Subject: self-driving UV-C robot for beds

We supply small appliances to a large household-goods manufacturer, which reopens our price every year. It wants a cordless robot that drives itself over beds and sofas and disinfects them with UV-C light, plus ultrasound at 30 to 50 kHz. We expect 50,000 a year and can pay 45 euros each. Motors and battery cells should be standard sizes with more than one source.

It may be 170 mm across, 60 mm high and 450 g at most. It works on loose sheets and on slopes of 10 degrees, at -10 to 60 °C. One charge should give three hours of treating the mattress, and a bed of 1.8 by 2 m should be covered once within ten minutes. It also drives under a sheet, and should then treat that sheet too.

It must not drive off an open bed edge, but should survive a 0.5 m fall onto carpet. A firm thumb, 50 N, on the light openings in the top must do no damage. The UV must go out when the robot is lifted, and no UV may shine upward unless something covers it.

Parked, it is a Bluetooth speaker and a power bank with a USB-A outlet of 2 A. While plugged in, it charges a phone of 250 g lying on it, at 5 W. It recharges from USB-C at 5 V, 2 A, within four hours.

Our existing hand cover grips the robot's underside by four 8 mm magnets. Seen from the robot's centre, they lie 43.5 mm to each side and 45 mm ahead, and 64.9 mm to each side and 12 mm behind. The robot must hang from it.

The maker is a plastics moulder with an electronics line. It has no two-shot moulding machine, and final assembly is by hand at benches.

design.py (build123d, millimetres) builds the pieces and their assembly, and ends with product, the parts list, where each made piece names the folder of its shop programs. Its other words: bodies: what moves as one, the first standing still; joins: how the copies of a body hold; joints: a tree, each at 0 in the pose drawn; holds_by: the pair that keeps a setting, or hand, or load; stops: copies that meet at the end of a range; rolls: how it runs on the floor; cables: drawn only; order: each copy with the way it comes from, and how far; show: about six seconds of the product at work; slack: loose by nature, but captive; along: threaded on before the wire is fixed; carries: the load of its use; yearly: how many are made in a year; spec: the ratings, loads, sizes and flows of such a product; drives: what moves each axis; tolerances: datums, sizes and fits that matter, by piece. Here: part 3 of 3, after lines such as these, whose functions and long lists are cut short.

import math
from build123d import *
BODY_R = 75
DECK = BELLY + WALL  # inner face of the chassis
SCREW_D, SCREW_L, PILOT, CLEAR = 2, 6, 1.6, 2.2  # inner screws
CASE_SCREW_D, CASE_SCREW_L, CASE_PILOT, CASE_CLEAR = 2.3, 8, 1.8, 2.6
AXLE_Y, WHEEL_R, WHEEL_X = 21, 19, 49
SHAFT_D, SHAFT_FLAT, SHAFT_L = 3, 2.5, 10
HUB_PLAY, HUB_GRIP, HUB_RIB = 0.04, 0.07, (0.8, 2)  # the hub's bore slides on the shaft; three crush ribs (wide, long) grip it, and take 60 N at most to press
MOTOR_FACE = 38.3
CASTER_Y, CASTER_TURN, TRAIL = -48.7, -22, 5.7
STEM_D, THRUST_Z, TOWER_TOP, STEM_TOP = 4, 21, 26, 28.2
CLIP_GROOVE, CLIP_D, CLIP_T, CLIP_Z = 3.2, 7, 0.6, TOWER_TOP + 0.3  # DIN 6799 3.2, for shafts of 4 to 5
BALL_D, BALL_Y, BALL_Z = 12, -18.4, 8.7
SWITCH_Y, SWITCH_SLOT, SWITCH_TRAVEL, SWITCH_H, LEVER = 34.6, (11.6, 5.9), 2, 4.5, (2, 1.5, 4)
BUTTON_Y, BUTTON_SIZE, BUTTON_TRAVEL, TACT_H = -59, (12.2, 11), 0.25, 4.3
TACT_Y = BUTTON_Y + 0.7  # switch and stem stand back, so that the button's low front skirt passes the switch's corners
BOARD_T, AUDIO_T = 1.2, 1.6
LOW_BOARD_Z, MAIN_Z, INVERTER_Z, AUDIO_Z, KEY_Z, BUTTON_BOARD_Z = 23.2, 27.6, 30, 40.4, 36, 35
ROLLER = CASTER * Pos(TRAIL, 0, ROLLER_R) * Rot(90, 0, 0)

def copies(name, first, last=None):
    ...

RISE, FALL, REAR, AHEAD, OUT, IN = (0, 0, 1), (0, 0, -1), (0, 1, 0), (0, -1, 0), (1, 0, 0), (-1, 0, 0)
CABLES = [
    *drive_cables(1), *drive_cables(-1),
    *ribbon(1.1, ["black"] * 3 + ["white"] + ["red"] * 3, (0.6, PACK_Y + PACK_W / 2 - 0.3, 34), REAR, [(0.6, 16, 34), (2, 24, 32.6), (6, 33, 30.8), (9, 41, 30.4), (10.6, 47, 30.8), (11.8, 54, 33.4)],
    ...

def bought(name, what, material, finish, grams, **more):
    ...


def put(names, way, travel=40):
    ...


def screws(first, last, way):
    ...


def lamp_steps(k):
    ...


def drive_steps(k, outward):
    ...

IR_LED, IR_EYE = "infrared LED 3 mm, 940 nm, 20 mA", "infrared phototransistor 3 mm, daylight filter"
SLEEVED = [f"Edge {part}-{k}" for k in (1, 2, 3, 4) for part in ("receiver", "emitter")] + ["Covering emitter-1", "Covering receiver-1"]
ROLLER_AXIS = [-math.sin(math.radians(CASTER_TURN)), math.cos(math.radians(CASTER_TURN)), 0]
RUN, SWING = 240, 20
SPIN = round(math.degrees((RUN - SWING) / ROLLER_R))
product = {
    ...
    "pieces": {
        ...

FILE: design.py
        **bought("Covering emitter", IR_LED + ", on a spacer", "epoxy", "#1c2228 plastic", 0.15), **bought("Covering receiver", IR_EYE + ", on a spacer", "epoxy", "#141317 plastic", 0.15),
        **bought("Lamp transformer", "cold-cathode lamp transformer EPC13, 3.7 V push-pull to 1000 V, 4 W", "ferrite", "yellow", 4),
        **bought("Touch pad", "conductive foam pad 4 mm, self-adhesive", "foam", "grey", 0.02),
        **bought("Microphone", "4015 electret microphone, -42 dB, in a self-adhesive boot, with leads and plug", "aluminium", "black", 0.1),
        **bought("Tamper seal", "self-adhesive tamper seal 10.5 mm", "vinyl film", "#e4e5e1 plastic", 0.01),
        "E-clip": {"bought": f"DIN6799 {CLIP_GROOVE}"},
        "Inner screw": {"bought": f"TAPPING {SCREW_D}x{SCREW_L}"}, "Case screw": {"bought": f"TAPPING {CASE_SCREW_D}x{CASE_SCREW_L}"},
    },
    "bodies": {
        "body": ["Chassis-1"],
        "left wheel": ["Gearmotor shaft-1", "Wheel hub-1", "Tyre-1"],
        "right wheel": ["Gearmotor shaft-2", "Wheel hub-2", "Tyre-2"],
        "caster": ["Caster fork-1", "Caster stem-1", "E-clip-1", "Caster pin-1"],
        "roller": ["Roller core-1", "Roller tread-1"],
        "ball": ["Support ball-1"],
        "slider": ["Switch cap-1", "Slide switch lever-1"],
        "button": ["Start button-1", "Start switch plunger-1"],
    },
    "joins": [
        *[[f"Wheel hub-{k}", f"Gearmotor shaft-{k}", "press"] for k in (1, 2)], *[[f"Tyre-{k}", f"Wheel hub-{k}", "press"] for k in (1, 2)],
        ["Caster stem-1", "Caster fork-1", "press"], ["Caster pin-1", "Caster fork-1", "press"], ["Roller tread-1", "Roller core-1", "press"],
        ["Switch cap-1", "Slide switch lever-1", "press"],
        ["Start button-1", "Start switch plunger-1", "rests"],  # it can lift 0.3 off the plunger, until its flange meets the shell; that play is no joint here
        *[[name, "Chassis-1", "press"] for name in copies("Screw plug", 6)],
        *[[name, "Chassis-1", "glue"] for name in ("Front sensor holder-1", *copies("Side sensor holder", 2))],
        *[[name, "Chassis-1", "glue"] for name in (*copies("Magnet", 4), *copies("Ultrasonic emitter", 2), "Tamper seal-1")],
        *[[f"{name}-{k}", f"UV-C tube-{(k + 1) // 2}", "press"] for name in ("Lamp cushion", "Lamp ring") for k in range(1, 9)],
        *[[name, "Top shell-1", "glue"] for name in (*copies("Lamp grille", 2), "Status light guide-1", "Charge light guide-1", "Charging coil winding-1", "Speaker baffle-1", "Microphone-1")],
        ["Speaker basket-1", "Speaker baffle-1", "glue"], ["Coil thermistor-1", "Charging coil ferrite-1", "glue"], ["Sensor hood-1", "Front window-1", "glue"],
        *[[name, "Battery bracket-1", "glue"] for name in copies("Foam pad", 2)],
        *[[f"Eye sleeve-{k}", name, "crimp"] for k, name in enumerate(SLEEVED, 1)],  # shrunk on
        *[[name, "Audio board-1", "solder"] for name in ("Charging module-1", "Audio contacts-1")],
        ["Slide switch-1", "Main board-1", "solder"], ["USB-C socket-1", "Power board-1", "solder"], ["USB-A socket-1", "Power board-1", "solder"],
        *[[name, "Sensor board-1", "solder"] for name in copies("Edge emitter", 3) + copies("Edge receiver", 3)],
        *[[name, "Power board-1", "solder"] for name in ("Edge emitter-4", "Edge receiver-4")],
        *[[f"Lamp transformer-{k}", f"Inverter board-{k}", "solder"] for k in (1, 2)],
        *[[name, "Button board-1", "solder"] for name in ("Start switch-1", "Covering emitter-1", "Covering receiver-1", "Button contacts-1")],
        *[[name, "Key board-1", "glue"] for name in copies("Touch pad", 4)],
    ],
    "joints": [
        {"name": "left wheel", "type": "hinge", "on": "body", "moves": "left wheel", "at": [WHEEL_X, AXLE_Y, WHEEL_R], "axis": [1, 0, 0]},
        {"name": "right wheel", "type": "hinge", "on": "body", "moves": "right wheel", "at": [-WHEEL_X, AXLE_Y, WHEEL_R], "axis": [1, 0, 0]},
        {"name": "caster swivel", "type": "hinge", "on": "body", "moves": "caster", "at": [0, CASTER_Y, THRUST_Z], "axis": [0, 0, 1]},
        {"name": "caster roller", "type": "hinge", "on": "caster", "moves": "roller", "at": list(ROLLER.position), "axis": ROLLER_AXIS},
        {"name": "support ball", "type": "ball", "on": "body", "moves": "ball", "at": [0, BALL_Y, BALL_Z], "axis": [0, 0, 1], "slack": True},
        {"name": "power switch", "type": "slide", "on": "body", "moves": "slider", "at": [-SWITCH_TRAVEL / 2, SWITCH_Y, DECK], "axis": [1, 0, 0], "range": [0, SWITCH_TRAVEL],
         "holds_by": ["Slide switch lever-1", "Slide switch-1"]},
        {"name": "start button", "type": "slide", "on": "body", "moves": "button", "at": [0, TACT_Y, BUTTON_BOARD_Z + BOARD_T + TACT_H], "axis": [0, 0, -1], "range": [0, BUTTON_TRAVEL],
         "holds_by": ["Start switch plunger-1", "Start switch-1"]},
    ],

    "stops": [{"joint": "power switch", "at": end, "between": ["Slide switch lever-1", "Slide switch-1"]} for end in (0, SWITCH_TRAVEL)]
             + [{"joint": "start button", "at": BUTTON_TRAVEL, "between": ["Start switch plunger-1", "Start switch-1"]}],
    # The 6 V motors run on 5 V, at five sixths of their speed and stall torque
    "drives": [{"joint": f"{side} wheel", "by": [f"Gearmotor-{k}", f"Gearmotor shaft-{k}"], "rated": 0.03, "peak": 0.14, "speed": 500} for k, side in ((1, "left"), (2, "right"))],
    "rolls": {"along": [0, -1, 0], "wheels": [["left wheel", "Tyre-1"], ["right wheel", "Tyre-2"]]},
    "carries": [{"on": ["Top shell-1"], "newtons": 2.5}],  # a phone on the charging pad
    "tolerances": {"Wheel hub": {"features": [{"at": [0, -(SHAFT_D - HUB_GRIP) / 2, MOTOR_FACE + SHAFT_L - WHEEL_X - HUB_RIB[1] / 2], "size": [-HUB_GRIP / 2, HUB_GRIP / 2]}]}},
    "cables": CABLES,
    "order": [
        {"put": ["Chassis-1"]},
        put(copies("Magnet", 4) + copies("Ultrasonic emitter", 2), RISE),
        put(["Front sensor holder-1", *copies("Side sensor holder", 2)], FALL, 15),
        {"group": "ball unit", "steps": [{"put": ["Ball housing-1"]}, put("Support ball-1", RISE, 20)]},
        put("@ball unit", FALL, 15), screws(1, 2, RISE),
        {"group": "roller", "steps": [{"put": ["Roller core-1"]}, put("Roller tread-1", ROLLER_AXIS, 20)]},
        {"group": "caster", "steps": [{"put": ["Caster fork-1"]}, put("Caster stem-1", FALL, 30), put("@roller", FALL, 20), put("Caster pin-1", ROLLER_AXIS, 25)]},
        put("@caster", FALL, 20), put("E-clip-1", (-ROLLER_AXIS[1], ROLLER_AXIS[0], 0), 8),
        *drive_steps(1, 1), *drive_steps(2, -1),
        put(copies("Motor clamp", 2), RISE), screws(3, 6, RISE),
        lamp_steps(1), lamp_steps(2), put("@lamp 1", RISE), put("@lamp 2", RISE), put(copies("Reflector", 2), RISE), screws(7, 10, RISE),
        put("Rim ring-1", RISE),
        {"group": "power unit", "steps": [{"put": ["Power board-1"]}, put(["USB-C socket-1", "USB-A socket-1"], RISE, 10),
                                          put(["Edge emitter-4", "Edge receiver-4"], FALL, 10), put(copies("Eye sleeve", 7, 8), FALL, 10)]},
        {"group": "sensor unit", "steps": [{"put": ["Sensor board-1"]}, put(copies("Edge emitter", 3) + copies("Edge receiver", 3), FALL, 10), put(copies("Eye sleeve", 6), FALL, 10)]},
        put("@power unit", RISE), {"put": ["@sensor unit"], "path": [[0, 0, 40]]}, screws(11, 14, RISE),
        {"group": "window unit", "steps": [{"put": ["Front window-1"]}, put("Sensor hood-1", REAR, 30)]}, put("@window unit", RISE),
        {"group": "main unit", "steps": [{"put": ["Main board-1"]}, put(["Slide switch-1", "Slide switch lever-1"], FALL, 10), put("Switch cap-1", FALL, 10)]},
        put("@main unit", RISE), screws(15, 17, RISE),
        *[{"group": f"inverter {k}", "steps": [{"put": [f"Inverter board-{k}"]}, put(f"Lamp transformer-{k}", RISE, 10)]} for k in (1, 2)],
        put("@inverter 1", RISE), screws(18, 19, RISE),
        put("Battery-1", RISE),
        {"group": "bracket unit", "steps": [{"put": ["Battery bracket-1"]}, put(copies("Foam pad", 2), FALL, 10)]},
        put("@bracket unit", RISE), screws(32, 35, RISE),
        {"group": "speaker unit", "steps": [{"put": ["Speaker baffle-1"]}, put(["Speaker basket-1", "Speaker cone-1"], RISE, 10)]},
        {"group": "coil unit", "steps": [{"put": ["Charging coil ferrite-1", "Charging coil winding-1"]}, put("Coil thermistor-1", RISE, 10)]},
        {"group": "audio unit", "steps": [{"put": ["Audio board-1"]}, put(["Charging module-1", "Audio contacts-1"], FALL, 10)]},
        lamp_steps(3), lamp_steps(4),
        {"group": "key unit", "steps": [{"put": ["Key board-1"]}, put(copies("Touch pad", 4), RISE, 10)]},
        {"group": "button unit", "steps": [{"put": ["Button board-1"]}, put(["Start switch-1", "Start switch plunger-1"], RISE, 10), put(["Covering emitter-1", "Covering receiver-1"], RISE, 10),
                                           put(copies("Eye sleeve", 9, 10), RISE, 10), put("Button contacts-1", FALL, 10)]},
        {"group": "top", "steps": [
            {"put": ["Top shell-1"]}, put("Microphone-1", FALL), put("Charge light guide-1", AHEAD, 8), put("Status light guide-1", FALL), put(copies("Lamp grille", 2), RISE),
            put("@coil unit", FALL), put("@speaker unit", FALL),
            put("@lamp 3", FALL), put("@lamp 4", FALL), put(copies("Reflector", 3, 4), FALL), screws(22, 25, FALL),
            put("Start button-1", FALL), put("@inverter 2", FALL), screws(20, 21, FALL),
            put("@audio unit", FALL), put("@key unit", FALL), put("@button unit", FALL), screws(26, 31, FALL)]},
        put("@top", RISE), put(copies("Case screw", 6), FALL, 30),  # each half is wired on its own, with its leads in their clips
        put(copies("Screw plug", 6), FALL, 10), put("Tamper seal-1", FALL, 10),
    ],
    "show": [
        {"move": {"power switch": SWITCH_TRAVEL}, "seconds": 0.5},
        {"move": {"start button": BUTTON_TRAVEL}, "seconds": 0.3},
        {"move": {"start button": 0}, "light": True, "seconds": 0.3},
        {"move": {"roll": SWING, "caster swivel": 90 - CASTER_TURN}, "seconds": 0.7},
        {"move": {"roll": RUN, "caster roller": -SPIN}, "seconds": 1.8, "steady": True},
        {"move": {"roll": RUN - SWING, "caster swivel": -90 - CASTER_TURN}, "seconds": 0.7},
        {"move": {"roll": 0, "caster roller": -2 * SPIN}, "seconds": 1.8, "steady": True},
    ],
    "spec": {"size": [2 * BODY_R, 2 * BODY_R, 52], "grams": 414, "volts": 3.7, "watts": 5.8, "run_hours": 3, "celsius": [-10, 60],
             "loads": [{"on": name, "newtons": 50, "way": [0, 0, -1]} for name in copies("Lamp grille", 2)]},  # a firm thumb
}
